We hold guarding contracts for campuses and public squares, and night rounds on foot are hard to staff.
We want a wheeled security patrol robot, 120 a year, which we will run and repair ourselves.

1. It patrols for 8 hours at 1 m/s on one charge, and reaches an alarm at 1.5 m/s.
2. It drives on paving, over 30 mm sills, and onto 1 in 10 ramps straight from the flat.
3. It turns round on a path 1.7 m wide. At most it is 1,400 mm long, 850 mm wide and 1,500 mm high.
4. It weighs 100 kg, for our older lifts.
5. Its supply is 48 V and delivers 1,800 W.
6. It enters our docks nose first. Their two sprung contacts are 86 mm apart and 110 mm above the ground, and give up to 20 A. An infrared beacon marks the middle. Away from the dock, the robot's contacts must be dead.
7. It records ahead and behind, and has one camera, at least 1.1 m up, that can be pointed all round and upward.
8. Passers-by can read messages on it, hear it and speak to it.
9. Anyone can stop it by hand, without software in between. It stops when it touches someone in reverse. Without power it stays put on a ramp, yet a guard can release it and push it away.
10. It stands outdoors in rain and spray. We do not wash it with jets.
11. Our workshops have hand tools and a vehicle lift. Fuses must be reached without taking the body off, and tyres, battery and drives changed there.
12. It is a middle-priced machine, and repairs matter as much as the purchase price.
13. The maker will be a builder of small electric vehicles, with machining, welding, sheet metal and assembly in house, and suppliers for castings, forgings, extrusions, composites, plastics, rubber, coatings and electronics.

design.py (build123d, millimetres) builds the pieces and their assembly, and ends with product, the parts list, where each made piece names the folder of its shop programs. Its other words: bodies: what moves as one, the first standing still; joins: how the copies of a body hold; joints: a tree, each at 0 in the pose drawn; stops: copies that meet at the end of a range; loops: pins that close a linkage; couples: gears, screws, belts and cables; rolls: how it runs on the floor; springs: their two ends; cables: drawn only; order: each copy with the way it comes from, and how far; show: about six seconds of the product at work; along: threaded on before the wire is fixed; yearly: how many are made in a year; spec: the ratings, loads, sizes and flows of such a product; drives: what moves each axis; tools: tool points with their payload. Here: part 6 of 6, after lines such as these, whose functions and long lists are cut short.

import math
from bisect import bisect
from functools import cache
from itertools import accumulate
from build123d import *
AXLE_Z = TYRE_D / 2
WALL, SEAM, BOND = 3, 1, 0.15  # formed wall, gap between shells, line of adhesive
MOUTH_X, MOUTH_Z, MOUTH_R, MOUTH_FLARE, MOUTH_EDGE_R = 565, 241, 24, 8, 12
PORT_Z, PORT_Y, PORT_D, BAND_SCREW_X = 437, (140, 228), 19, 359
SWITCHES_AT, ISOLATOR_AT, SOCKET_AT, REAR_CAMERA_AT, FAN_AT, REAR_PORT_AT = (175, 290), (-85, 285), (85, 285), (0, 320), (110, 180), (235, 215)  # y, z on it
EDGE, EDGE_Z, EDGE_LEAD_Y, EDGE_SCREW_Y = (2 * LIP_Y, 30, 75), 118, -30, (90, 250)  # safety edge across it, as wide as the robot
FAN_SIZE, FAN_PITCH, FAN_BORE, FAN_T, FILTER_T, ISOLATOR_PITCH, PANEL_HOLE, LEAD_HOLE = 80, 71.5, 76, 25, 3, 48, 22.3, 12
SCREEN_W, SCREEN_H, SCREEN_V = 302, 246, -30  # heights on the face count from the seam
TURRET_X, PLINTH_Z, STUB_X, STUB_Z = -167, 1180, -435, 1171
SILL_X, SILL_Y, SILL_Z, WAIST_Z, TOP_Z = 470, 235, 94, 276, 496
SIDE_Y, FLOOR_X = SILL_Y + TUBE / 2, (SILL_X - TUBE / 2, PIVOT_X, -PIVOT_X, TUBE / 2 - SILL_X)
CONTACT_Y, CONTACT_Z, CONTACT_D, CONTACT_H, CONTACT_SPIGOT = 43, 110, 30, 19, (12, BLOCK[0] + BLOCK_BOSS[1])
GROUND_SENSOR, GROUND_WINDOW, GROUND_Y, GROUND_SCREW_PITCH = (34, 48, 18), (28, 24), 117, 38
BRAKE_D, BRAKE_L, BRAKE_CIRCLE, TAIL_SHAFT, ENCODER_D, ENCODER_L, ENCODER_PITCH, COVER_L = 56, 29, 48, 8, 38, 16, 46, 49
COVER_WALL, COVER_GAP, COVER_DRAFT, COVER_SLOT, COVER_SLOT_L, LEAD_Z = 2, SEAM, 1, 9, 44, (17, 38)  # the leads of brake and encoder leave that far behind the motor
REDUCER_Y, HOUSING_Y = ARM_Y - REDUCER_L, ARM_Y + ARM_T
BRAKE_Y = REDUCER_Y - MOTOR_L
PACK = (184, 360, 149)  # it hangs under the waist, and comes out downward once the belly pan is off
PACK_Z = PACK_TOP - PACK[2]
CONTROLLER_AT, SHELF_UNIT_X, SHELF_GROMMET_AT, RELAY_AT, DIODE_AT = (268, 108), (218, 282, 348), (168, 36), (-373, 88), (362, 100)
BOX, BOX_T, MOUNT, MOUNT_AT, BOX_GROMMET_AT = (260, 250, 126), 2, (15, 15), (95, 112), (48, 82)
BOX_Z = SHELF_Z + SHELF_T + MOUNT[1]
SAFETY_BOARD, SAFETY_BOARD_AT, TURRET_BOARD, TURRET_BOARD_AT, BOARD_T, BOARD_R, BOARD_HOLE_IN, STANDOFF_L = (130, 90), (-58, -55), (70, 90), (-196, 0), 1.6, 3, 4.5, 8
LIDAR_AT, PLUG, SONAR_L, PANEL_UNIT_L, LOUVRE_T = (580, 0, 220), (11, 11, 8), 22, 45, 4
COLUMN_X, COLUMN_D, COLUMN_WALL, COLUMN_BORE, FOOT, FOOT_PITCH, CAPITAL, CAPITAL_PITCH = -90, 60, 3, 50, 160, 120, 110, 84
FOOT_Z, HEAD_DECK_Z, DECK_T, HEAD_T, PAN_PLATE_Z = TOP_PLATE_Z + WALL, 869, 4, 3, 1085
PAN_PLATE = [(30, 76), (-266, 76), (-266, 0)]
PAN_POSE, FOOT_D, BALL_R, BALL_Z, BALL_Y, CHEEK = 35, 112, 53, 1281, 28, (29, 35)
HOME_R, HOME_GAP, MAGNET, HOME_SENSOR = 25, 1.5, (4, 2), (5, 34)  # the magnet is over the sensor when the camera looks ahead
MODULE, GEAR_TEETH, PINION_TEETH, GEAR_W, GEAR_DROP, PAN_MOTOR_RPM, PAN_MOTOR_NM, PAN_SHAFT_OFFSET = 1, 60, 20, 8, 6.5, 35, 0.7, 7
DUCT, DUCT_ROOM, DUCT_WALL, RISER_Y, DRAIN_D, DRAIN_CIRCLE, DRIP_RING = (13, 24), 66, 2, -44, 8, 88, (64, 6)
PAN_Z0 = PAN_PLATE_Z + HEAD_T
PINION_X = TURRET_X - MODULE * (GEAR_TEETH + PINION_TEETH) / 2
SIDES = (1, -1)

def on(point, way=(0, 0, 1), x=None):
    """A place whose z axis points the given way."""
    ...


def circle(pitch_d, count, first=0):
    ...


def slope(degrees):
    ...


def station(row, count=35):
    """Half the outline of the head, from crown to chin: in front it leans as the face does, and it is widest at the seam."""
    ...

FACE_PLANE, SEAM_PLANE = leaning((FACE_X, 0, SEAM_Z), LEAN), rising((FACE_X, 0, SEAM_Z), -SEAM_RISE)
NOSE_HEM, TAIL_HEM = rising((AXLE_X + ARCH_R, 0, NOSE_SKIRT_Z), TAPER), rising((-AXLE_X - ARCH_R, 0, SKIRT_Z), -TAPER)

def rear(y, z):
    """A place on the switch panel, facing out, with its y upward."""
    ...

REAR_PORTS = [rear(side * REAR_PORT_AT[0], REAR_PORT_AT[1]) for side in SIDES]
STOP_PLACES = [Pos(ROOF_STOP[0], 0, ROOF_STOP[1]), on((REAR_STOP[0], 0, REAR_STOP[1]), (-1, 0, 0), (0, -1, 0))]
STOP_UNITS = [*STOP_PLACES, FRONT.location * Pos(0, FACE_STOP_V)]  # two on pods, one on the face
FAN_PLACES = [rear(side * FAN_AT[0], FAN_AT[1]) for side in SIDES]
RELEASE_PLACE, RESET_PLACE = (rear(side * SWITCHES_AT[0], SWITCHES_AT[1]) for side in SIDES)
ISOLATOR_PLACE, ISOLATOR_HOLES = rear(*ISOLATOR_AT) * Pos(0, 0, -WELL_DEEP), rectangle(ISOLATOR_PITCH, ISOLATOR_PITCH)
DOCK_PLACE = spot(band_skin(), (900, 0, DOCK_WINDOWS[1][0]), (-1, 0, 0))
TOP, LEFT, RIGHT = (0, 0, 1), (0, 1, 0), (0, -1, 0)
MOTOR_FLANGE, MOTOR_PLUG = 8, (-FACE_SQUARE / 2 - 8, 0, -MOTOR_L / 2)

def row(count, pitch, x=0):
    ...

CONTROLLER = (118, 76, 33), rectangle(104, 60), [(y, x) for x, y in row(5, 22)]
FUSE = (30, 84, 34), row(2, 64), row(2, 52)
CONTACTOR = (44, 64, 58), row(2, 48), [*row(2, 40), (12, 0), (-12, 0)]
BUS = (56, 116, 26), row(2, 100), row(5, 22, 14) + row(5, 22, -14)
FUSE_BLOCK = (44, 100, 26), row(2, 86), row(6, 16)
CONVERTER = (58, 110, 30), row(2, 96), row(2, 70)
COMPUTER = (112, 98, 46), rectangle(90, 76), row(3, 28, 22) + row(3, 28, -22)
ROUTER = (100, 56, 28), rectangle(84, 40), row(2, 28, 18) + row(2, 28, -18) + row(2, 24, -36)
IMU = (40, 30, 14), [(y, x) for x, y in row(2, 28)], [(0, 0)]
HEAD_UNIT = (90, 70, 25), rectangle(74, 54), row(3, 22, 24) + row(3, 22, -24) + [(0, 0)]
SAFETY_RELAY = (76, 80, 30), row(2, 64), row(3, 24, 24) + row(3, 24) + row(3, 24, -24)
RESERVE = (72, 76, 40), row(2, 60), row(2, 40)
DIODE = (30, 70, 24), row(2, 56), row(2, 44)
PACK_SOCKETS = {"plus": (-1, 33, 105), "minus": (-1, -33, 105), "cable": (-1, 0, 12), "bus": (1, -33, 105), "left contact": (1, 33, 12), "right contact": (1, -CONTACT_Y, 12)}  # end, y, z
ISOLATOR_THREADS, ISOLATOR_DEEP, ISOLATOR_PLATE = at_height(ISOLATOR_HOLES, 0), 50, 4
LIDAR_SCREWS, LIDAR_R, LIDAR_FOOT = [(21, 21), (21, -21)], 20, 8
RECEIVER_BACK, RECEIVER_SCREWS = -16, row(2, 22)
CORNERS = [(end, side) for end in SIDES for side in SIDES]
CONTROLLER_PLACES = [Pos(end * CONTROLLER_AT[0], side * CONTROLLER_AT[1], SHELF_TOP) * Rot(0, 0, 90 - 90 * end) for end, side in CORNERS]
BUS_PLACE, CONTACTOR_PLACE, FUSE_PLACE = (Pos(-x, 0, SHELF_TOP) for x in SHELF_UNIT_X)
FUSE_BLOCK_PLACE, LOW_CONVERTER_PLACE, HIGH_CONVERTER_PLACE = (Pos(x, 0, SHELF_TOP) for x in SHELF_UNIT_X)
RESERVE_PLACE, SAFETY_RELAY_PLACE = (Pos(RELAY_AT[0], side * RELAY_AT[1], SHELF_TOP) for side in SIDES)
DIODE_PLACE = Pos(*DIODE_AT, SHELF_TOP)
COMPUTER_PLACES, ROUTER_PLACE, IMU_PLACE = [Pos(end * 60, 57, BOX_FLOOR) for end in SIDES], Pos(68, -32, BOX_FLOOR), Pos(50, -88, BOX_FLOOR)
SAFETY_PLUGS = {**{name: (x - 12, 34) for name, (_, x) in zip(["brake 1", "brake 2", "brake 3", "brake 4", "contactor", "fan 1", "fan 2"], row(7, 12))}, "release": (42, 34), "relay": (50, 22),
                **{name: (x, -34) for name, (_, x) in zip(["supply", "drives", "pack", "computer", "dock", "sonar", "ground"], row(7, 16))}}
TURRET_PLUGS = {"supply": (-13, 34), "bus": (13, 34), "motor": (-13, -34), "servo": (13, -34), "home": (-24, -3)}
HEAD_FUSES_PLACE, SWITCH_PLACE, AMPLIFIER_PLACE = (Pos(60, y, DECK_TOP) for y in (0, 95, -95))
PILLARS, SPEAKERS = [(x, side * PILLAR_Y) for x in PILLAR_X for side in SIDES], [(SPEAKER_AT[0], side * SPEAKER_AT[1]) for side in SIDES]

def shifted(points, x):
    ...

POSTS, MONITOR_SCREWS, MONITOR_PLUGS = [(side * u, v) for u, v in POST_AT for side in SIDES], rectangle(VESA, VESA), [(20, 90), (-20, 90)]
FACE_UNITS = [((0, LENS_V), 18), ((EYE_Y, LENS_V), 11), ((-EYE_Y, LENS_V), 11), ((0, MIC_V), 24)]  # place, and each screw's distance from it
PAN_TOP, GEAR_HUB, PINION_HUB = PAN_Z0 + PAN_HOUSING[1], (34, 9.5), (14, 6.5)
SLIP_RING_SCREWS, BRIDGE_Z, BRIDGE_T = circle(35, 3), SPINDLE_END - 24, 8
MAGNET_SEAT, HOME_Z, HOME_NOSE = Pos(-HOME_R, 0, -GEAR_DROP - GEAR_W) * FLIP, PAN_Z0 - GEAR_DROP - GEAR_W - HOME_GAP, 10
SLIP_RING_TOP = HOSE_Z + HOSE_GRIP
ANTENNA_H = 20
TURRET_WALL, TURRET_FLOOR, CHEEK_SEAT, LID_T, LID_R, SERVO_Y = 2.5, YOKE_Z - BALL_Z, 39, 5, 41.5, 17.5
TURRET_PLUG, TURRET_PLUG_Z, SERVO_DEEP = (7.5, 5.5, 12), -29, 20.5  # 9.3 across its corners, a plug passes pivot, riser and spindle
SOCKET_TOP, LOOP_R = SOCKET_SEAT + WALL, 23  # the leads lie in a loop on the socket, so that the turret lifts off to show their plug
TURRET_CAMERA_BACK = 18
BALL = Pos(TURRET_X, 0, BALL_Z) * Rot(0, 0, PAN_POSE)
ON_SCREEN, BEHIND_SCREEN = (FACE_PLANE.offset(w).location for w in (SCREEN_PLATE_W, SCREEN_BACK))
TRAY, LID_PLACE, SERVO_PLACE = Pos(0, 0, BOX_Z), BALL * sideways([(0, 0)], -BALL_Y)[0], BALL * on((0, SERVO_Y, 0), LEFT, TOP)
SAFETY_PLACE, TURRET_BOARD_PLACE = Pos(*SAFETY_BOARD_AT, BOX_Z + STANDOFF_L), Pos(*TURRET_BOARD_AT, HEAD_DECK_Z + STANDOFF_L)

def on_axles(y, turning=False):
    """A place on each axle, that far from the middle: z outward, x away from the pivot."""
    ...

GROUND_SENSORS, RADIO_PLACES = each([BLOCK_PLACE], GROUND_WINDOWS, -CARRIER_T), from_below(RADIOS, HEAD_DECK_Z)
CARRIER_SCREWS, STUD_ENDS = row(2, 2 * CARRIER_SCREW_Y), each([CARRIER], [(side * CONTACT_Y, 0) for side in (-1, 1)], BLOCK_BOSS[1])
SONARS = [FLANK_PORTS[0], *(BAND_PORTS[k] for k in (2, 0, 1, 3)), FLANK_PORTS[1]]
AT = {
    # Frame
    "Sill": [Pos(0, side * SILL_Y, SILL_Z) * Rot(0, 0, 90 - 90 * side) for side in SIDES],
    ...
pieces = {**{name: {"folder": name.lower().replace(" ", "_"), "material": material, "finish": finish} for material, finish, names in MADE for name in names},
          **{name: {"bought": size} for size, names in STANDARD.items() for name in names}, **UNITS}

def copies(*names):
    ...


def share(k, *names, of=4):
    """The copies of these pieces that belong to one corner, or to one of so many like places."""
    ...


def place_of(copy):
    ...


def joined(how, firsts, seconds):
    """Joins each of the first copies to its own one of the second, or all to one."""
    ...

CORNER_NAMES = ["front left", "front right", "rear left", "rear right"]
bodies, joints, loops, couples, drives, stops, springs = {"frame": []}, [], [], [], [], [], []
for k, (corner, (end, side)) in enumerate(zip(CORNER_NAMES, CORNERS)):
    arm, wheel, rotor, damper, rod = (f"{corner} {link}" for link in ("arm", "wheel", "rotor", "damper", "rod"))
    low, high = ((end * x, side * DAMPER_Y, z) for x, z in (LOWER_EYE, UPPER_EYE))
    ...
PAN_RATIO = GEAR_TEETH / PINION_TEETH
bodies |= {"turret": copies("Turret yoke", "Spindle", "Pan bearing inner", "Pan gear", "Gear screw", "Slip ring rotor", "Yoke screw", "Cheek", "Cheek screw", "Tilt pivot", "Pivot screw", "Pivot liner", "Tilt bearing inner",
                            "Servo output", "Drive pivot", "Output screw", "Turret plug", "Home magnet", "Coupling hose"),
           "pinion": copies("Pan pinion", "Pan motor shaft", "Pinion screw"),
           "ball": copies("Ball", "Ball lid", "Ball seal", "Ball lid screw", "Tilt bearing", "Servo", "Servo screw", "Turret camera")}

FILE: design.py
joints += [{"name": "pan", "type": "hinge", "on": "frame", "moves": "turret", "at": (TURRET_X, 0, PAN_TOP), "axis": TOP, "range": (-180 - PAN_POSE, 180 - PAN_POSE)},
           {"name": "pinion", "type": "hinge", "on": "frame", "moves": "pinion", "at": (PINION_X, 0, PAN_Z0), "axis": TOP},
           {"name": "tilt", "type": "hinge", "on": "turret", "moves": "ball", "at": tuple(BALL.position), "axis": tuple(-Plane(BALL).y_dir), "range": (-15, 90)}]
couples.append({"follows": "pinion", "drive": "pan", "ratio": -PAN_RATIO, "between": copies("Pan pinion", "Pan gear")})
drives += [{"joint": "pan", "by": copies("Pan motor", "Pan motor shaft"), "rated": round(0.9 * PAN_MOTOR_NM * PAN_RATIO, 1), "peak": round(1.8 * PAN_MOTOR_NM * PAN_RATIO, 1),
            "speed": 6 * PAN_MOTOR_RPM / PAN_RATIO},
           {"joint": "tilt", "by": copies("Servo", "Servo output"), "rated": 0.18, "peak": 0.6, "speed": 40}]

# ---- Joins
FLOOR, WAIST = (share(k, "Cross tube", of=2) for k in (0, 1))
AT_PIVOTS = [[tubes[1 + (end < 0)] for end, _ in CORNERS] for tubes in (FLOOR, WAIST)]
BY_SIDE = {name: 2 * copies(name) for name in ("Sill", "Waist rail", "Top rail")}
joins = [
    *(weld for tubes, rails in ((FLOOR, "Sill"), (WAIST, "Waist rail"), (copies("Top cross"), "Top rail")) for rail in copies(rails) for weld in joined("weld", tubes, [rail])),
    *(weld for tube in WAIST[1:3] for weld in joined("weld", copies("Bearer"), [tube])),
    *(weld for name in ("Post", "Pivot post") for rails in ("Sill", "Waist rail") for weld in joined("weld", copies(name), BY_SIDE[rails])),
    *(weld for tubes in AT_PIVOTS for weld in joined("weld", copies("Pivot lug"), tubes)),
    *joined("weld", copies("Leg"), AT_PIVOTS[1]), *joined("weld", copies("Leg"), BY_SIDE["Top rail"]), *joined("weld", copies("Damper ear"), copies("Leg")),
    *joined("weld", copies("Top cross"), copies("Column seat")), *joined("weld", copies("Shell stay"), copies("Sill") + 2 * FLOOR[-1:]), *joined("weld", copies("Carrier stay"), FLOOR[:1]),
    *joined("weld", copies("Flank stay"), copies("Sill")), *joined("weld", copies("Pivot tube"), copies("Swing arm")), *joined("weld", copies("Column foot", "Capital"), copies("Column")),
    *joined("weld", copies("Gusset"), copies("Swing arm")), *joined("weld", copies("Gusset"), copies("Pivot tube")),
    *joined("press", copies("Tube plug"), [copies(name)[k] for k in (0, 1) for name in ("Sill", "Waist rail", "Top rail")]),
    *joined("crimp", copies("Rivet nut M5")[:16], FLOOR + WAIST), *joined("crimp", copies("Rivet nut M5")[16:], copies("Top rail")),
    *joined("crimp", copies("Rivet nut M6"), [*(BY_SIDE[rails][k] for k in range(4) for rails in ("Sill", "Waist rail")), *2 * copies("Bearer")]),
    *joined("press", copies("Well nut"), copies("Shell stay")), *joined("press", copies("Top plate nut"), copies("Top plate")),
    *joined("press", copies("Carrier nut"), copies("Carrier stay")[::-1] + copies("Carrier")), *joined("press", copies("Box nut"), copies("Box tray")),
    *joined("press", copies("Standoff"), copies("Box tray", "Head deck")), *joined("press", copies("Screen plate nut"), copies("Screen plate")),
    *joined("snap", copies("Shelf grommet", "Box grommet"), copies("Shelf", "Box tray")),
    *joined("press", copies("Bush"), copies("Pivot tube")), *joined("press", copies("Valve plate"), copies("Tyre")),
    *joined("press", copies("Wheel bearing", "Shaft seal"), 3 * copies("Bearing housing")), *joined("press", copies("Wheel bearing inner"), 2 * copies("Axle")),
    *joined("snap", copies("Circlip"), copies("Bearing housing")),
    *joined("weld", copies("Pivot sleeve"), copies("Pivot post")), *joined("weld", copies("Tow eye"), FLOOR[-1:]),
    *joined("press", copies("Splash guard"), copies("Bearing housing")), *joined("glue", copies("Cover seal", "Lead seal"), copies("Motor", "Drive cover")),
    *joined("press", copies("Hatch nut"), copies("Tail")), *joined("glue", copies("Rear sonar", "Isolator well", "Left edge block", "Right edge block"), copies("Tail")), *joined("snap", copies("Lidar grommet"), copies("Nose")),
    *joined("glue", copies("Hatch seal", "Roof pod", "Rear pod"), copies("Hatch", "Head top", "Head bottom")), *joined("glue", copies("Front neck seal", "Rear neck seal"), copies("Left neck")),
    *joined("glue", copies("Left neck lip", "Left foot seal", "Right neck lip", "Right foot seal"), copies("Left neck", "Right neck")),
    *joined("glue", copies("Left nose seal", "Left tail seal", "Right nose seal", "Right tail seal"), copies("Left flank", "Right flank")),
    *joined("glue", copies("Lens seal", "Eye seal", "Microphone"), copies("Face camera", "Thermal camera", "Night camera", "Face panel")),
    *joined("glue", copies("Sensor band", "Badge", "Lidar seat"), copies("Nose")), *joined("glue", copies("Left block", "Right block"), copies("Left flank", "Right flank")),
    *joined("glue", copies("Sonar"), copies("Left flank", *4 * ["Sensor band"], "Right flank")), *joined("glue", copies("Receiver holder"), copies("Sensor band")),
    *joined("glue", copies("Visor", "Plinth", "Stub"), copies("Head top")), *joined("glue", copies("Antenna"), copies("Stub")), *joined("glue", copies("Face post"), copies("Face panel")),
    *joined("press", copies("Pan bearing"), copies("Pan housing")), *joined("press", copies("Pan bearing inner"), copies("Spindle")), *joined("press", copies("Pan dowel"), copies("Pan housing")),
    *joined("press", copies("Slip ring rotor", "Spindle"), copies("Coupling hose")), *joined("glue", copies("Home magnet", "Home sensor"), copies("Pan gear", "Bridge")),
    ["Turret plug-1", "Turret yoke-1", "glue"], ["Turret plug-2", "Turret yoke-1", "rests"],
    ["Tilt bearing-1", "Ball-1", "glue"], ["Tilt bearing-2", "Ball lid-1", "press"],
    *joined("snap", copies("Pivot liner"), copies("Tilt pivot")), *joined("glue", copies("Turret camera", "Ball seal"), copies("Ball")),
    *joined("glue", copies("Seam seal", "Face seal", "Monitor seal"), copies("Head bottom", "Face panel", "Monitor")), *joined("press", copies("Lidar insert"), copies("Lidar seat"))]


# ---- Order of assembly. The tyre goes on slack, and is blown up to 2.5 bar once its ring is screwed on. Cables are laid as their units go in.
def put(what, way, travel):
    return {"put": what, "from": [round(v, 5) for v in way], "travel": travel}


def fit(what, travel, way=1):
    """Steps in which each copy comes in along its own axis; those with a common axis share a step."""
    steps = {}
    for copy in what:
        steps.setdefault(tuple(round(way * v, 5) + 0 for v in Plane(place_of(copy)).z_dir), []).append(copy)
    return [put(names, axis, travel) for axis, names in steps.items()]


def group(name, first, *steps):
    return {"group": name, "steps": [{"put": first}, *steps]}


def corner_steps(k):
    (end, side), corner = CORNERS[k], CORNER_NAMES[k]
    out, inward = (0, side, 0), (0, -side, 0)

    def one(*names):
        return share(k, *names)

    return [
        group(f"{corner} drive", one("Swing arm"), put(one("Pivot tube"), inward, 100), put(one("Gusset"), inward, 100), *fit(one("Bush"), 20),
              put(one("Reducer", "Reducer input", "Reducer output"), inward, 110), *fit(one("Reducer screw"), 30), put(one("Motor", "Rotor"), inward, 60), *fit(one("Motor screw"), 90),
              put(one("Cover seal"), inward, 55), put(one("Brake", "Brake disc"), inward, 50), *fit(one("Brake screw"), 50), put(one("Encoder", "Encoder disc"), inward, 20),
              *fit(one("Lead seal"), 10, -1), put(one("Drive cover"), inward, 55), *fit(one("Cover screw"), 30)),
        {"put": [f"@{corner} drive"], "path": [(end * 66, 0, 0), (0, -side * 24, 0), (0, 0, -220)]}, {"put": one("Pivot shim"), "path": [(-end * 60, 0, 0), (0, 0, -130)]},
        put(one("Pivot pin"), out, 150), {"put": one("Pivot nut"), "path": [(0, -side * 15, 0), (-end * 60, 0, 0), (0, 0, -130)]}, put(one("O-ring"), out, 50),
        group(f"{corner} axle", one("Bearing housing"), put([copies(name)[k] for name in ("Wheel bearing", "Wheel bearing inner")], out, 90), put(one("Bearing spacer"), out, 80),
              put([copies(name)[k + 4] for name in ("Wheel bearing", "Wheel bearing inner")], out, 40), put(one("Circlip"), out, 20), put(one("Shaft seal"), out, 15), put(one("Axle"), inward, 160)),
        put([f"@{corner} axle"], out, 60), *fit(one("Housing screw"), 150),
        {"put": one("Damper", "Damper rod", "Coil spring"), "path": [(0, -side * 70, 0), (end * 70, 0, 0), (0, 0, 300)]}, *fit(one("Lower damper pin", "Upper damper pin"), 35),
        put(one("Upper damper nut"), out, 60)]


def wheel_steps(k):
    out = (0, CORNERS[k][1], 0)
    return [group(f"{CORNER_NAMES[k]} tyre", share(k, "Tyre"), {"put": share(k, "Valve plate"), "path": [tuple(-50 * Plane(AT["Valve plate"][k]).x_dir), tuple(90 * Vector(out))]}),
            group(f"{CORNER_NAMES[k]} wheel", share(k, "Rim"), put([f"@{CORNER_NAMES[k]} tyre"], -Vector(out), 110), *fit(share(k, "Rim ring"), 20, -1), *fit(share(k, "Ring screw"), 25)),
            put([f"@{CORNER_NAMES[k]} wheel"], out, 140), *fit(share(k, "Wheel bolt"), 60)]


AHEAD, ASTERN, BELOW, FACING, UP_THE_FACE = (1, 0, 0), (-1, 0, 0), (0, 0, -1), FACE_PLANE.z_dir, FACE_PLANE.y_dir
order = [
    {"put": FLOOR},
    *(put(what, TOP, 200) for what in (copies("Sill"), copies("Post", "Pivot post", "Pivot lug", "Shell stay", "Carrier stay", "Flank stay"), WAIST, copies("Bearer", "Waist rail"), copies("Leg"),
                                       copies("Top rail"), copies("Top cross"), copies("Column seat"))),
    *fit(copies("Damper ear", "Pivot sleeve"), 60), put(copies("Tow eye"), ASTERN, 20),
    *fit(copies("Tube plug", "Well nut"), 20), *(step for k in range(3) for step in fit(share(k, "Rivet nut M5", of=3), 260)),
    *(step for copy in copies("Rivet nut M6") for step in fit([copy], 20)), *fit(copies("Buffer"), 20),
    *(step for k in range(4) for step in corner_steps(k)),
    *fit(copies("Carrier nut")[:2], 10),
    group("contacts", copies("Carrier"), *fit(copies("Carrier nut")[2:], 80), put(copies("Contact block"), AHEAD, 20), *fit(copies("Block washer", "Contact"), 70),
          *fit(copies("Block screw", "Cable lug"), 80), *fit(copies("Contact screw"), 80), *fit(copies("Ground sensor"), 80, -1), *fit(copies("Ground sensor screw"), 70)),
    put(["@contacts"], AHEAD, 90), *fit(copies("Carrier screw"), 60),
    group("box", copies("Box tray"), *fit(copies("Box nut", "Box grommet"), 10), *fit(copies("Standoff")[:4], 12, -1), put(copies("Computer", "Router", "Inertial sensor", "Safety board"), TOP, 120),
          *fit(copies("Box unit screw"), 12), *fit(copies("Board screw")[:4], 120)),
    group("shelf", copies("Shelf"), *fit(copies("Shelf grommet"), 10),
          put(copies("Motor controller", "Main fuse", "Contactor", "Distribution block", "Converter 12 V", "Converter 24 V", "Safety relay", "Reserve battery", "Charge diode", "Rubber mount") + ["Fuse block-1"], TOP, 70),
          *fit(copies("Shelf unit screw"), 12), put(["@box"], TOP, 70), *fit(copies("Mount screw"), 120)),
    {"put": ["@shelf"], "path": [(0, 0, 8), (1050, 0, 0)]}, *fit(copies("Shelf screw"), 30),
    group("top plate", copies("Top plate"), *fit(copies("Top plate nut"), 10)), put(["@top plate"], TOP, 20),
    group("column", copies("Column foot"), put(copies("Column"), TOP, 20), put(copies("Capital"), TOP, 20)), put(["@column"], TOP, 20), *fit(copies("Column washer"), 30), *fit(copies("Column bolt"), 30),
    *fit(copies("Wheel tub"), 120), *fit(copies("Tub screw"), 130), *fit(copies("Splash guard"), 120), *fit(copies("Key"), 10),
    *(step for name in ("Hub", "Axle washer", "Axle nut") for step in fit(copies(name), 70)),
    *(step for k, name in enumerate(("Left flank", "Right flank")) for step in (
        group(name.lower(), copies(name), put(copies(*(name.replace("flank", part) for part in ("block", "nose seal", "tail seal"))), (0, -SIDES[k], 0), 220), *fit([copies("Sonar")[-k]], 30)),
        put([f"@{name.lower()}"], (0, SIDES[k], 0), 220))),
    *fit(copies("Flank screw", "Flange screw"), 30),
    group("receiver", copies("Receiver holder"), *fit(copies("Dock receiver"), 20), *fit(copies("Receiver screw"), 80)),
    group("band", copies("Sensor band"), {"put": ["@receiver"], "path": [tuple(-6 * Plane(DOCK_PLACE).z_dir), (0, 0, -100)]}, *fit(copies("Band screw"), 20)),
    group("lidar", copies("Lidar seat"), *fit(copies("Lidar insert"), 10), put(copies("Lidar"), TOP, 10), *fit(copies("Lidar screw"), 15)),
    group("nose", copies("Nose"), {"put": ["@band"], "path": [tuple(-105 * NOSE_HEM.z_dir), (-340, 0, 0)]}, *fit(copies("Sonar")[1:-1], 30),
          *fit(copies("Lidar grommet"), 80), put(["@lidar"], AHEAD, 80), *fit(copies("Badge"), 40)),
    put(["@nose"], AHEAD, 500),
    group("tail", copies("Tail"), put(copies("Left edge block", "Right edge block"), ASTERN, 60), *fit(copies("Brake release switch", "Reset button", "Charge socket", "Rear camera", "Louvre", "Isolator well", "Rear sonar", "Safety edge", "Hatch nut"), 60),
          *fit(copies("Isolator handle"), 60), *fit(copies("Panel nut", "Edge screw"), 220), *fit(copies("Fan filter"), 240, -1), *fit(copies("Isolator", "Fan"), 240, -1),
          *fit(copies("Isolator screw", "Fan screw"), 50), *fit(copies("Fan nut"), 220)),
    put(["@tail"], ASTERN, 240), *fit(copies("Skirt screw"), 30),
    put(copies("Left cleat", "Right cleat", "Front cleat", "Rear cleat"), TOP, 30), *fit(copies("Side cleat screw", "End cleat screw"), 30),
    group("deck", copies("Head deck"), *fit(copies("Standoff")[4:], 12, -1), *fit(copies("Loudspeaker", "Radio antenna"), 50), *fit(copies("Antenna nut"), 50),
          put(copies("Left lug", "Right lug", "Head yoke", "Network switch", "Amplifier", "Turret board", "Pillar") + ["Fuse block-2"], TOP, 40),
          *fit(copies("Lug screw", "Deck unit screw", "Speaker screw") + copies("Pillar screw")[:4] + copies("Board screw")[4:], 20)),
    *(group(name.lower(), copies(name), *fit(share(k, "Stop button", of=2), 50), *fit(share(k, "Stop nut", of=2), 60)) for k, name in enumerate(("Roof pod", "Rear pod"))),
    group("head", copies("Head bottom"), put(["@rear pod"], ASTERN, 60), put(copies("Seam seal"), SEAM_PLANE.z_dir, 10), put(["@deck"], SEAM_PLANE.z_dir, 120), *fit(copies("Head screw")[:4], 20)),
    put(["@head"], SEAM_PLANE.z_dir, 300), *fit(copies("Deck bolt"), 30),
    group("pan housing", copies("Pan housing"), *(put([f"{name}-{k}" for name in ("Pan bearing", "Pan bearing inner")], way, 12) for k, way in ((1, BELOW), (2, TOP))), put(copies("Spindle"), TOP, 130),
          put(copies("Pan dowel"), BELOW, 30)),
    group("pan gear", copies("Pan gear"), put(copies("Home magnet"), BELOW, 15)),
    group("slip ring", copies("Bridge"), put(copies("Slip ring", "Slip ring rotor"), BELOW, 30), *fit(copies("Slip ring screw"), 30), put(copies("Coupling hose", "Home sensor"), TOP, 50)),
    group("pan drive", copies("Pan plate"), put(["@pan housing"], TOP, 40), put(copies("Pan motor", "Pan motor shaft"), TOP, 120), put(copies("Saddle"), TOP, 100),
          *fit(copies("Pan housing screw", "Pan motor screw") + copies("Bridge screw")[2:], 30), put(["@pan gear"], BELOW, 30), put(copies("Pan pinion"), BELOW, 30),
          *fit(copies("Gear screw"), 15), *fit(copies("Pinion screw"), 5), put(["@slip ring"], BELOW, 30), *fit(copies("Bridge screw")[:2], 20)),
    put(["@pan drive"], TOP, 100), *fit(copies("Pillar screw")[4:], 20),
    group("screen", copies("Screen plate"), *fit(copies("Screen plate nut"), 10), put(copies("Monitor", "Face camera", "Thermal camera", "Night camera", "Microphone"), FACING, 50),
          *fit(copies("Monitor screw", "Camera screw"), 15), put(copies("Monitor seal", "Lens seal", "Eye seal"), FACING, 10)),
    group("face", copies("Face panel"), put(copies("Face post", "Face seal"), -FACING, 20), *fit(copies("Stop button")[2:], 50), *fit(copies("Stop nut")[2:], 60), put(["@screen"], -FACING, 50), *fit(copies("Post screw"), 20)),
    put(["@face"], FACING, 80), *({"put": [copy], "path": [tuple(-15 * FACING), (0, math.copysign(40, place_of(copy).position.Y), 0), (0, 0, 250)]} for copy in copies("Screen plate screw")),
    group("stub", copies("Stub"), put(copies("Antenna"), BELOW, 180)),
    group("roof", copies("Head top"), put(copies("Plinth", "Visor") + ["@stub", "@roof pod"], TOP, 240)),
    put(["@roof"], UP_THE_FACE, 320), *fit(copies("Head screw")[4:] + copies("Plinth screw"), 45),
    group("ball lid", copies("Ball lid"), *fit(share(1, "Tilt bearing", "Tilt bearing inner", of=2), 10)),
    group("ball", copies("Ball"), *fit(copies("Servo", "Servo output"), 60, -1), *fit(copies("Servo screw"), 60), *fit(copies("Turret camera"), 40),
          *fit(share(0, "Tilt bearing", "Tilt bearing inner", of=2), 10), *fit(copies("Ball seal"), 12), put(["@ball lid"], Plane(LID_PLACE).z_dir, 12), *fit(copies("Ball lid screw"), 15)),
    group("turret", copies("Turret yoke"), put(["@ball"], TOP, 110), *fit(copies("Drive pivot", "Tilt pivot"), 35), *fit(copies("Pivot liner", "Pivot screw", "Output screw"), 20),
          put(["Turret plug-1"], Plane(LID_PLACE).z_dir, 25), {"put": ["Turret plug-2"], "path": [tuple(-LOOP_R * Plane(BALL).x_dir), (0, 0, -40)]},
          *(put([copy], Plane(place_of(copy)).y_dir, 25) for copy in copies("Cheek")), *fit(copies("Cheek screw"), 25)),
    # To open the head, the turret comes off whole by its two screws and one plug, and then the roof by its four screws.
    put(["@turret"], TOP, 40), *fit(copies("Yoke screw"), 50),
    group("left neck", copies("Left neck"), put(copies("Left neck lip"), RIGHT, 200), put(copies("Front neck seal", "Rear neck seal"), RIGHT, 10), put(copies("Neck strap"), ASTERN, 30),
          *fit(copies("Neck screw")[-2:-1], 20), put(copies("Left foot seal"), BELOW, 10)),
    group("right neck", copies("Right neck"), put(copies("Right neck lip"), LEFT, 200), put(copies("Right foot seal"), BELOW, 10)),
    {"put": ["@left neck"], "path": [(0, 0, 1), (0, 400, 0)]}, {"put": ["@right neck"], "path": [(0, 0, 1), (0, -400, 0)]}, *fit(copies("Neck screw")[:-2] + copies("Neck screw")[-1:], 14),
    put(copies("Box lid"), ASTERN, 700), *fit(copies("Lid screw"), 420),
    group("hatch", copies("Hatch"), put(copies("Hatch seal"), AHEAD, 20)), put(["@hatch"], ASTERN, 30), *fit(copies("Hatch screw"), 30),
    put(copies("Battery"), BELOW, 200), *fit(copies("Battery screw"), 200), put(copies("Belly pan"), BELOW, 20), *fit(copies("Pan screw"), 20),
    *(step for k in range(4) for step in wheel_steps(k))]


# ---- Cables
def lead(d, colour, way, body="frame", last=("frame", 0)):
    """A cable along straight runs with round bends. last: the body that carries its last so many points."""
    way = [Vector(p) for p in way]
    runs = [(b - a).normalized() for a, b in zip(way, way[1:])]
    points = [(way[0], runs[0])]
    for corner, before, after in zip(way[1:], runs, runs[1:]):
        reach = 3.4 * d * slope(before.get_angle(after) / 2) + 1
        points += [(corner - before * reach, before), (corner + after * reach, after)]
    points.append((way[-1], runs[-1]))
    return {"d": d, "finish": f"{colour} plastic",
            "through": [[last[0] if k >= len(points) - last[1] else body, [round(v, 2) for v in p], [round(v, 3) for v in run]] for k, (p, run) in enumerate(points)]}


def sockets(place, unit):
    return [(place * Pos(x, y, unit[0][2] + PLUG[2])).position for x, y in unit[2]]


def onto(way, *ends):
    """Runs on level until it is over the first of the ends, and drops to it."""
    return [*way, (*tuple(Vector(ends[0]))[:2], Vector(way[-1]).Z), *ends]


def arch(start, z, *ends):
    return onto(raised(start, z), *ends)


def leave_box(start, end, side, slot, x=154):
    """From a socket in the box, out through one of nine places in a grommet."""
    y, z = side * BOX_GROMMET_AT[0] + 5 * (slot % 3 - 1), BOX_Z + BOX_GROMMET_AT[1] + 5 * (slot // 3 - 1)
    return [start, (start.X, start.Y, z), (end * 118, y, z), (end * x, y, z)]


def up_column(way, slot, z):
    """From beside the box, over its lid and up the column."""
    (x, y), last, level = shifted(circle(32, 9) + row(2, 10), COLUMN_X)[slot], Vector(way[-1]), BOX_Z + BOX[2] + 12 + 3 * slot
    return [*way, (last.X, last.Y, level), (x, y, level), (x, y, z)]


def aside(way, side):
    """On to the box's rear corner, clear of the way of its lid."""
    return [*way, (-165, side * BESIDE_BOX, Vector(way[-1]).Z)]


def raised(start, z):
    return [start, (start.X, start.Y, z)]


def past_box(start, side, z, end):
    """Along the side of the box, from one end of the shelf to the other."""
    return onto([*raised(start, z), *((math.copysign(175, x), side * BESIDE_BOX, z) for x in (start.X, end.X))], end)


def out_of(place, deep, run=30, x=0):
    """The last run to the back of a unit that lies that deep behind its place."""
    return [(place * Pos(x, 0, -deep - more)).position for more in (run, 0)]


def behind_screen(u, v, deep=0):
    return out_of(ON_SCREEN * Pos(u, v), deep, 45)


def pack(name, run):
    end, y, z = PACK_SOCKETS[name]
    return [(end * (PACK[0] / 2 + more), y, PACK_Z + z) for more in (run, PLUG[2])]


CONTROLLERS, (NAVIGATOR, ANALYSER) = [sockets(at, CONTROLLER) for at in CONTROLLER_PLACES], (sockets(at, COMPUTER) for at in COMPUTER_PLACES)
RAILS, MAIN, RELAY, FUSES, HEAD_FUSES = sockets(BUS_PLACE, BUS), sockets(FUSE_PLACE, FUSE), sockets(CONTACTOR_PLACE, CONTACTOR), sockets(FUSE_BLOCK_PLACE, FUSE_BLOCK), sockets(HEAD_FUSES_PLACE, FUSE_BLOCK)
TWELVE, TWENTY_FOUR, NETWORK = sockets(LOW_CONVERTER_PLACE, CONVERTER), sockets(HIGH_CONVERTER_PLACE, CONVERTER), sockets(ROUTER_PLACE, ROUTER)
SWITCH, SOUND = sockets(SWITCH_PLACE, HEAD_UNIT), sockets(AMPLIFIER_PLACE, HEAD_UNIT)
STOP_RELAY, STANDBY, CHARGE = sockets(SAFETY_RELAY_PLACE, SAFETY_RELAY), sockets(RESERVE_PLACE, RESERVE), sockets(DIODE_PLACE, DIODE)
SAFETY, TURRET = ({name: (place * Pos(x, y, BOARD_T)).position for name, (x, y) in plugs.items()} for place, plugs in ((SAFETY_PLACE, SAFETY_PLUGS), (TURRET_BOARD_PLACE, TURRET_PLUGS)))
LOOP_Z, PLUG_END = SOCKET_TOP + TURRET_PLUG[1] / 2, TURRET_PLUG[2] / 2
TO_FOOT = [(0, 0, SLIP_RING_TOP - BALL_Z), *((x, y, LOOP_Z) for x, y in ((0, 0), (0, LOOP_R), (LOOP_R, LOOP_R), (LOOP_R, PLUG_END)))]
TO_CHEEK = [*((x, y, LOOP_Z) for x, y in ((LOOP_R, -PLUG_END), (LOOP_R, -14), (0, -25), (0, RISER_Y))), (0, RISER_Y, TURRET_PLUG_Z - PLUG_END)]
RELEASE_FEED = out_of(RELEASE_PLACE, PANEL_UNIT_L, 40, -5)
BESIDE_BOX, PACK_RISER, UNDER_BAND = BOX[1] / 2 + 22, 71, [(270, 235, 392), (335, 215, 392)]

# Rails. 48 V, 50 A: pack, main fuse, isolator, distribution block; from there through the contactor and 15 A fuses to the four motor controllers (10.5 A rated, 21 A peak).
#   Each controller drives its motor and Hall sensors through one cable, and reads its encoder through another.
#   It is set to 2320 rpm of the motor at most, or 1.5 m/s, which keeps a kerb's load under the arm's 3 kN.
#   The socket feeds the pack's charge port, and so do the contacts, through a diode: the robot never makes them live.
# 24 V, 5 A: converter, safety board, safety relay, and the reserve battery's charger. A transistor each switches the contactor's coil, the fans and the four brakes,
#   which open at 24 V and are then held at half duty, 2.8 W each. The board's 5 V, 0.5 A feeds its controller, the docking receiver, and on RS-485 the eight sonars
#   and the two ground sensors. CAN joins board, drives, pack and computer. On both boards each bus passes a TVS array at its plugs, and leads that would do harm
#   if swapped have plugs of another series or pin count.
# Stop circuit: all three buttons and the brake release switch lie in series in each of the safety relay's two channels; the safety edge has an input of its own. The relay's
#   contacts feed the coil and the brakes, the two safe torque off lines (in the drives' CAN cable) and the turret board. It closes again only by the reset button,
#   and only if the contactor's mirror contact shows it open.
# Brake release: the key switch takes both poles of the brakes over to the reserve battery, so that the robot can be pushed with the pack dead. Its key comes out only with
#   the brakes on. The reserve's feed (1.8 A) reaches it through the third contact of all three stop buttons, so any of them closes the brakes whatever the key does.
#   The leads to the button on the face run out from the rear button and back.
# 12 V, 20 A: converter, fuse block, both computers, router, through the safety relay the turret board, and the head's fuse block: monitor, switch, amplifier.
#   Lidar, inertial sensor, rear camera and satellite antenna hang on the computers; the two radio antennas by coax on the router; the head's four cameras on the switch;
#   microphone and loudspeakers on the amplifier.
# Turret board: an H-bridge (2 A peak) for the pan motor, inputs for its encoder and the home sensor, and 5 V, 2 A and the serial line for the tilt servo, through the slip ring.
# On patrol at 1 m/s it draws 157 W, so nine tenths of the pack last 8.2 hours.
cables = [
    lead(6, "red", arch(MAIN[1], 372, *pack("plus", PACK_RISER))),
    lead(6, "black", arch(RAILS[5], 366, *pack("minus", PACK_RISER))),
    *(lead(6, "red", arch(start, z, *out_of(ISOLATOR_PLACE, WALL + ISOLATOR_DEEP, 35, x))) for start, z, x in ((MAIN[0], 366, -14), (RAILS[0], 376, 14))),
    *(lead(6, "red", arch(start, 386, end)) for start, end in zip(RAILS[6:9:2], RELAY)),
    lead(6, "orange", [*out_of(rear(*SOCKET_AT), PANEL_UNIT_L, 50)[::-1], *pack("cable", 358)]),
    lead(6, "red", arch(CHARGE[0], 366, *pack("left contact", PACK_RISER))),
    *(lead(6, colour, onto([*way, (SILL_X + 5, lug.position.Y, CONTACT_Z + 58)], (lug * Pos(0, 27, 2.8)).position))
      for colour, way, lug in zip(("red", "black"), ([*raised(CHARGE[1], 366), (SILL_X + 5, CONTACT_Y, 366)], pack("right contact", 335)[::-1]), STUD_ENDS)),
    *(lead(6, "orange", arch(start, 360, end[2])) for start, end in zip((RAILS[9], RAILS[7]), CONTROLLERS[2:])),

    *(lead(6, "orange", past_box(start, side, z, end))
      for start, side, z, end in ((RAILS[4], 1, 360, CONTROLLERS[0][2]), (RAILS[1], -1, 360, CONTROLLERS[1][2]), (RAILS[3], 1, 368, TWELVE[1]), (RAILS[2], -1, 368, TWENTY_FOUR[0]))),
    lead(6, "red", arch(TWELVE[0], 358, FUSES[0])),
    lead(4, "red", onto(leave_box(SAFETY["supply"], 1, -1, 0), TWENTY_FOUR[1])),
    *(lead(4, "red", onto(leave_box(start, 1, side, slot), end)) for start, side, slot, end in ((NETWORK[0], -1, 1, FUSES[1]), (NAVIGATOR[0], 1, 0, FUSES[3]), (ANALYSER[0], 1, 1, FUSES[4]))),
    # Stop circuit, fans and CAN
    lead(4, "yellow", onto(leave_box(SAFETY["relay"], -1, -1, 6), STOP_RELAY[1])),
    lead(4, "yellow", onto(up_column(aside(raised(STOP_RELAY[0], 392), -1), 5, 1010), (STOP_PLACES[0] * Pos(3, 0, -PANEL_UNIT_L)).position)),
    lead(4, "yellow", onto(out_of(STOP_PLACES[0], PANEL_UNIT_L, 130, -3)[::-1], *out_of(STOP_PLACES[1], PANEL_UNIT_L, 20))),
    lead(3, "yellow", arch(STOP_RELAY[2], 378, RELAY[3])),
    *(lead(3, "yellow", arch(STOP_RELAY[k], z, *way)) for k, z, way in (
        (6, 350, out_of(RESET_PLACE, PANEL_UNIT_L, 40)), (7, 350, out_of(rear(EDGE_LEAD_Y, EDGE_Z), 0, 60)), (8, 356, out_of(RELEASE_PLACE, PANEL_UNIT_L, 40, 5)))),
    lead(4, "yellow", onto(leave_box(SAFETY["release"], -1, -1, 8), *out_of(RELEASE_PLACE, PANEL_UNIT_L, 40))),
    lead(4, "red", onto(up_column(aside(raised(STANDBY[1], 392), 1), 9, 1002), (STOP_PLACES[0] * Pos(0, -6, -PANEL_UNIT_L)).position)),
    lead(4, "red", onto(out_of(STOP_PLACES[0] * Pos(0, 6), PANEL_UNIT_L, 130)[::-1], *out_of(STOP_PLACES[1], PANEL_UNIT_L, 20, -6))),
    lead(4, "red", onto(up_column(aside([RELEASE_FEED[1], *raised(RELEASE_FEED[0], 400)], 1), 10, 968), *out_of(STOP_PLACES[1], PANEL_UNIT_L, 20, 6))),
    *(lead(4, colour, [*out_of(STOP_UNITS[2], PANEL_UNIT_L, 45, x)[::-1], (100, 48 + x, 830), (-170, 48 + x, 830), *out_of(STOP_PLACES[1] * Pos(0, -6), PANEL_UNIT_L, 20, -x)])
      for colour, x in (("yellow", -3), ("red", 3))),
    lead(4, "red", past_box(TWENTY_FOUR[1], 1, 382, STANDBY[0])),
    lead(4, "red", past_box(FUSES[2], -1, 376, STOP_RELAY[4])),
    lead(4, "red", onto(up_column(aside(raised(STOP_RELAY[3], 398), -1), 6, 930), TURRET["supply"])),
    *(lead(3, "black", onto(leave_box(SAFETY[f"fan {k + 1}"], -1, -1, 5 - 2 * k), *out_of(at, WALL + FILTER_T + FAN_T, 88))) for k, at in enumerate(FAN_PLACES)),
    lead(3, "yellow", onto(leave_box(SAFETY["contactor"], -1, -1, 4), RELAY[2])),
    lead(4, "purple", onto(leave_box(SAFETY["drives"], -1, -1, 7), CONTROLLERS[3][3])),
    *(lead(4, "purple", arch(CONTROLLERS[a][4], 378, CONTROLLERS[b][3])) for a, b in ((3, 2), (0, 1))),
    lead(4, "purple", past_box(CONTROLLERS[2][4], 1, 376, CONTROLLERS[0][3])),
    lead(3, "purple", onto(leave_box(SAFETY["pack"], 1, -1, 4, 145), *pack("bus", PACK_RISER))),
    lead(3, "purple", arch(SAFETY["computer"], 406, NAVIGATOR[3])),
    # Computers and the base's sensors
    *(lead(4, "blue", arch(start, z, end)) for start, z, end in ((NAVIGATOR[4], 383, NETWORK[1]), (ANALYSER[1], 410, NETWORK[3]), (NAVIGATOR[5], 414, sockets(IMU_PLACE, IMU)[0]))),
    lead(4, "black", onto(leave_box(NAVIGATOR[2], 1, 1, 5), *out_of(on((LIDAR_AT[0], 0, MOUTH_Z), AHEAD), LIDAR_R, 130))),
    lead(4, "black", onto(leave_box(ANALYSER[3], -1, 1, 0), *out_of(rear(*REAR_CAMERA_AT), PANEL_UNIT_L, 40))),
    lead(3, "grey", [*leave_box(SAFETY["dock"], 1, -1, 7, 335), *out_of(DOCK_PLACE, -RECEIVER_BACK, 70)]),
    lead(3, "grey", [*leave_box(SAFETY["sonar"], 1, -1, 6, 150), (150, -BESIDE_BOX, PORT_Z), (150, -SIDE_Y, PORT_Z), *out_of(SONARS[-1], SONAR_L, 22, -3)]),
    *(lead(3, "grey", [*out_of(a, SONAR_L, 22, -3)[::-1], *between, *out_of(b, SONAR_L, 22, 3)])
      for a, between, b in zip(SONARS, (UNDER_BAND, (), (), (), [(x, -y, z) for x, y, z in UNDER_BAND[::-1]]), SONARS[1:])),
    lead(3, "grey", onto([*out_of(SONARS[0], SONAR_L, 22, 3)[::-1], (-60, REAR_PORT_AT[0], 420)], *out_of(REAR_PORTS[0], SONAR_L, 45, -3))),
    lead(3, "grey", onto(onto(leave_box(SAFETY["ground"], 1, -1, 5), (440, -70, 170)), *out_of(GROUND_SENSORS[1], GROUND_SENSOR[2], 25, -5))),
    *(lead(3, "grey", [*out_of(a, deep, 30, 4)[::-1], *out_of(b, deep, 30, 4)]) for (a, b), deep in ((REAR_PORTS, SONAR_L), (GROUND_SENSORS, GROUND_SENSOR[2]))),
    # Up the column
    lead(6, "red", onto(up_column([FUSES[5]], 0, 945), HEAD_FUSES[2])),
    lead(5, "blue", onto(up_column(leave_box(NETWORK[2], 1, -1, 8, 165), 8, 955), SWITCH[3])),
    lead(5, "black", [*up_column(aside(leave_box(ANALYSER[4], -1, 1, 4, 165), 1), 3, 965), *behind_screen(MONITOR_PLUGS[0][0], MONITOR_PLUGS[0][1] + SCREEN_V, PLUG[2])]),
    lead(4, "purple", onto(up_column(aside(leave_box(ANALYSER[5], -1, 1, 8, 165), 1), 4, 915), TURRET["bus"])),
    lead(3, "black", onto(up_column(leave_box(NAVIGATOR[1], 1, 1, 7, 165), 1, 975), (STUB_X, 0, STUB_Z - WALL - 0.1 - ANTENNA_H))),
    *(lead(3, "black", onto(up_column(leave_box(start, 1, 1, slot, 158), place, 940), (at * Pos(0, 0, -PANEL_UNIT_L)).position))
      for start, slot, place, at in zip(NETWORK[4:], (3, 6), (7, 2), RADIO_PLACES)),
    # In the head
    *(lead(4, "red", arch(start, z, end)) for start, z, end in ((HEAD_FUSES[5], 924, SWITCH[5]), (HEAD_FUSES[0], 924, SOUND[0]))),
    lead(4, "red", [HEAD_FUSES[1], (*tuple(HEAD_FUSES[1])[:2], 940), *behind_screen(MONITOR_PLUGS[1][0], MONITOR_PLUGS[1][1] + SCREEN_V, PLUG[2])]),
    *(lead(4 - (k == 3), "blue", onto(behind_screen(*FACE_UNITS[k][0])[::-1], end)) for k, end in enumerate((SWITCH[1], SWITCH[2], SWITCH[0], SOUND[1]))),
    lead(4, "blue", arch(SOUND[2], 934, SWITCH[6])),
    *(lead(3, "black", arch(start, 922, (*at, HEAD_DECK_Z + 33))) for start, at in zip((SOUND[4], SOUND[3]), SPEAKERS)),
    lead(4, "black", [*arch(TURRET["motor"], 960, (PAN_PLATE[1][0] - 6, 0, PAN_Z0 + 56)), (PINION_X - PAN_SHAFT_OFFSET - 17, 0, PAN_Z0 + 56)]),
    *(lead(3, colour, arch(start, z, (TURRET_X + x, 0, BRIDGE_Z - 20))) for colour, start, z, x in (("black", TURRET["servo"], 990, -2), ("blue", SWITCH[4], 1000, 2))),
    lead(3, "grey", [TURRET["home"], (TURRET["home"].X, TURRET["home"].Y, 930), *((TURRET_X - HOME_R, 0, z) for z in (1010, HOME_Z - HOME_SENSOR[1]))]),
    # From the slip ring up the spindle and round a loop to the plug in the turret's foot, through the duct to the plug in the right cheek, and through the hollow pivot into the ball
    *(lead(3, colour, [(BALL * Pos(x, 0) * Pos(p)).position for p in way], "turret") for way in (TO_FOOT, TO_CHEEK) for colour, x in (("black", -1.7), ("blue", 1.7))),
    *(lead(3, colour, [(BALL * Pos(p)).position for p in ((x, RISER_Y, TURRET_PLUG_Z + TURRET_PLUG[2] / 2), (x, RISER_Y, 0), *ends)], "turret", ("ball", 2 * len(ends) - 1))
      for colour, x, ends in (("black", -1.7, [(-1.7, SERVO_Y - SERVO_DEEP, 0)]), ("blue", 1.7, [(1.7, -8, 0), (TURRET_CAMERA_BACK, -8, 0)])))]
for k, (end, side) in enumerate(CORNERS):
    arm, at, (x, y) = (f"{CORNER_NAMES[k]} arm", 3), on_axles(0)[k], SHELF_GROMMET_AT

    def loop(dx, dy, radius, station):
        """Down through the shelf's grommet, and in a slack bow to the drive."""
        return [(end * (x + dx), side * (y + dy), AXLE_Z + 45), (end * (x - 18), side * station, AXLE_Z), (at * Pos(-radius, 0, station)).position]

    cables += [lead(7, "orange", arch(CONTROLLERS[k][0], 372, *loop(5, 4, -MOTOR_PLUG[0], REDUCER_Y + MOTOR_PLUG[2])), last=arm),
               lead(4, "green", arch(CONTROLLERS[k][1], 354, *loop(-4, 6, ENCODER_D / 2, BRAKE_Y - LEAD_Z[1])), last=arm),
               lead(4, "yellow", onto(leave_box(SAFETY[f"brake {4 - k}"], end, -1, (2, 3, 2, 0)[k], 146), *loop(4, -6, BRAKE_D / 2, BRAKE_Y - LEAD_Z[0])), last=arm)]

product = {
    "name": "Wheeled security patrol robot", "yearly": 120,
    "pieces": pieces, "bodies": bodies, "joins": joins, "joints": joints, "loops": loops, "couples": couples, "drives": drives, "stops": stops, "springs": springs, "cables": cables, "order": order,
    "rolls": {"along": AHEAD, "wheels": [[f"{corner} wheel", tyre] for corner, tyre in zip(CORNER_NAMES, copies("Tyre"))]},
    "tools": [{"on": "Turret camera-1", "at": tuple((BALL * Pos(BALL_R, 0)).position), "payload_kg": 0}],
    "show": [{"move": {"roll": 600, "pan": -110}, "seconds": 2}, {"move": {"tilt": 60}, "seconds": 1}, {"move": {"pan": 90, "tilt": -10}, "seconds": 2},
             {"move": {"roll": 0, "pan": 0, "tilt": 0}, "seconds": 2}],
    # Seals, guards and drains keep rain and spray off the electronics, which are cooled by open air; they are not proof against jets
    "spec": {"grams": 100000, "volts": 48, "watts": 1800, "run_hours": 8}}
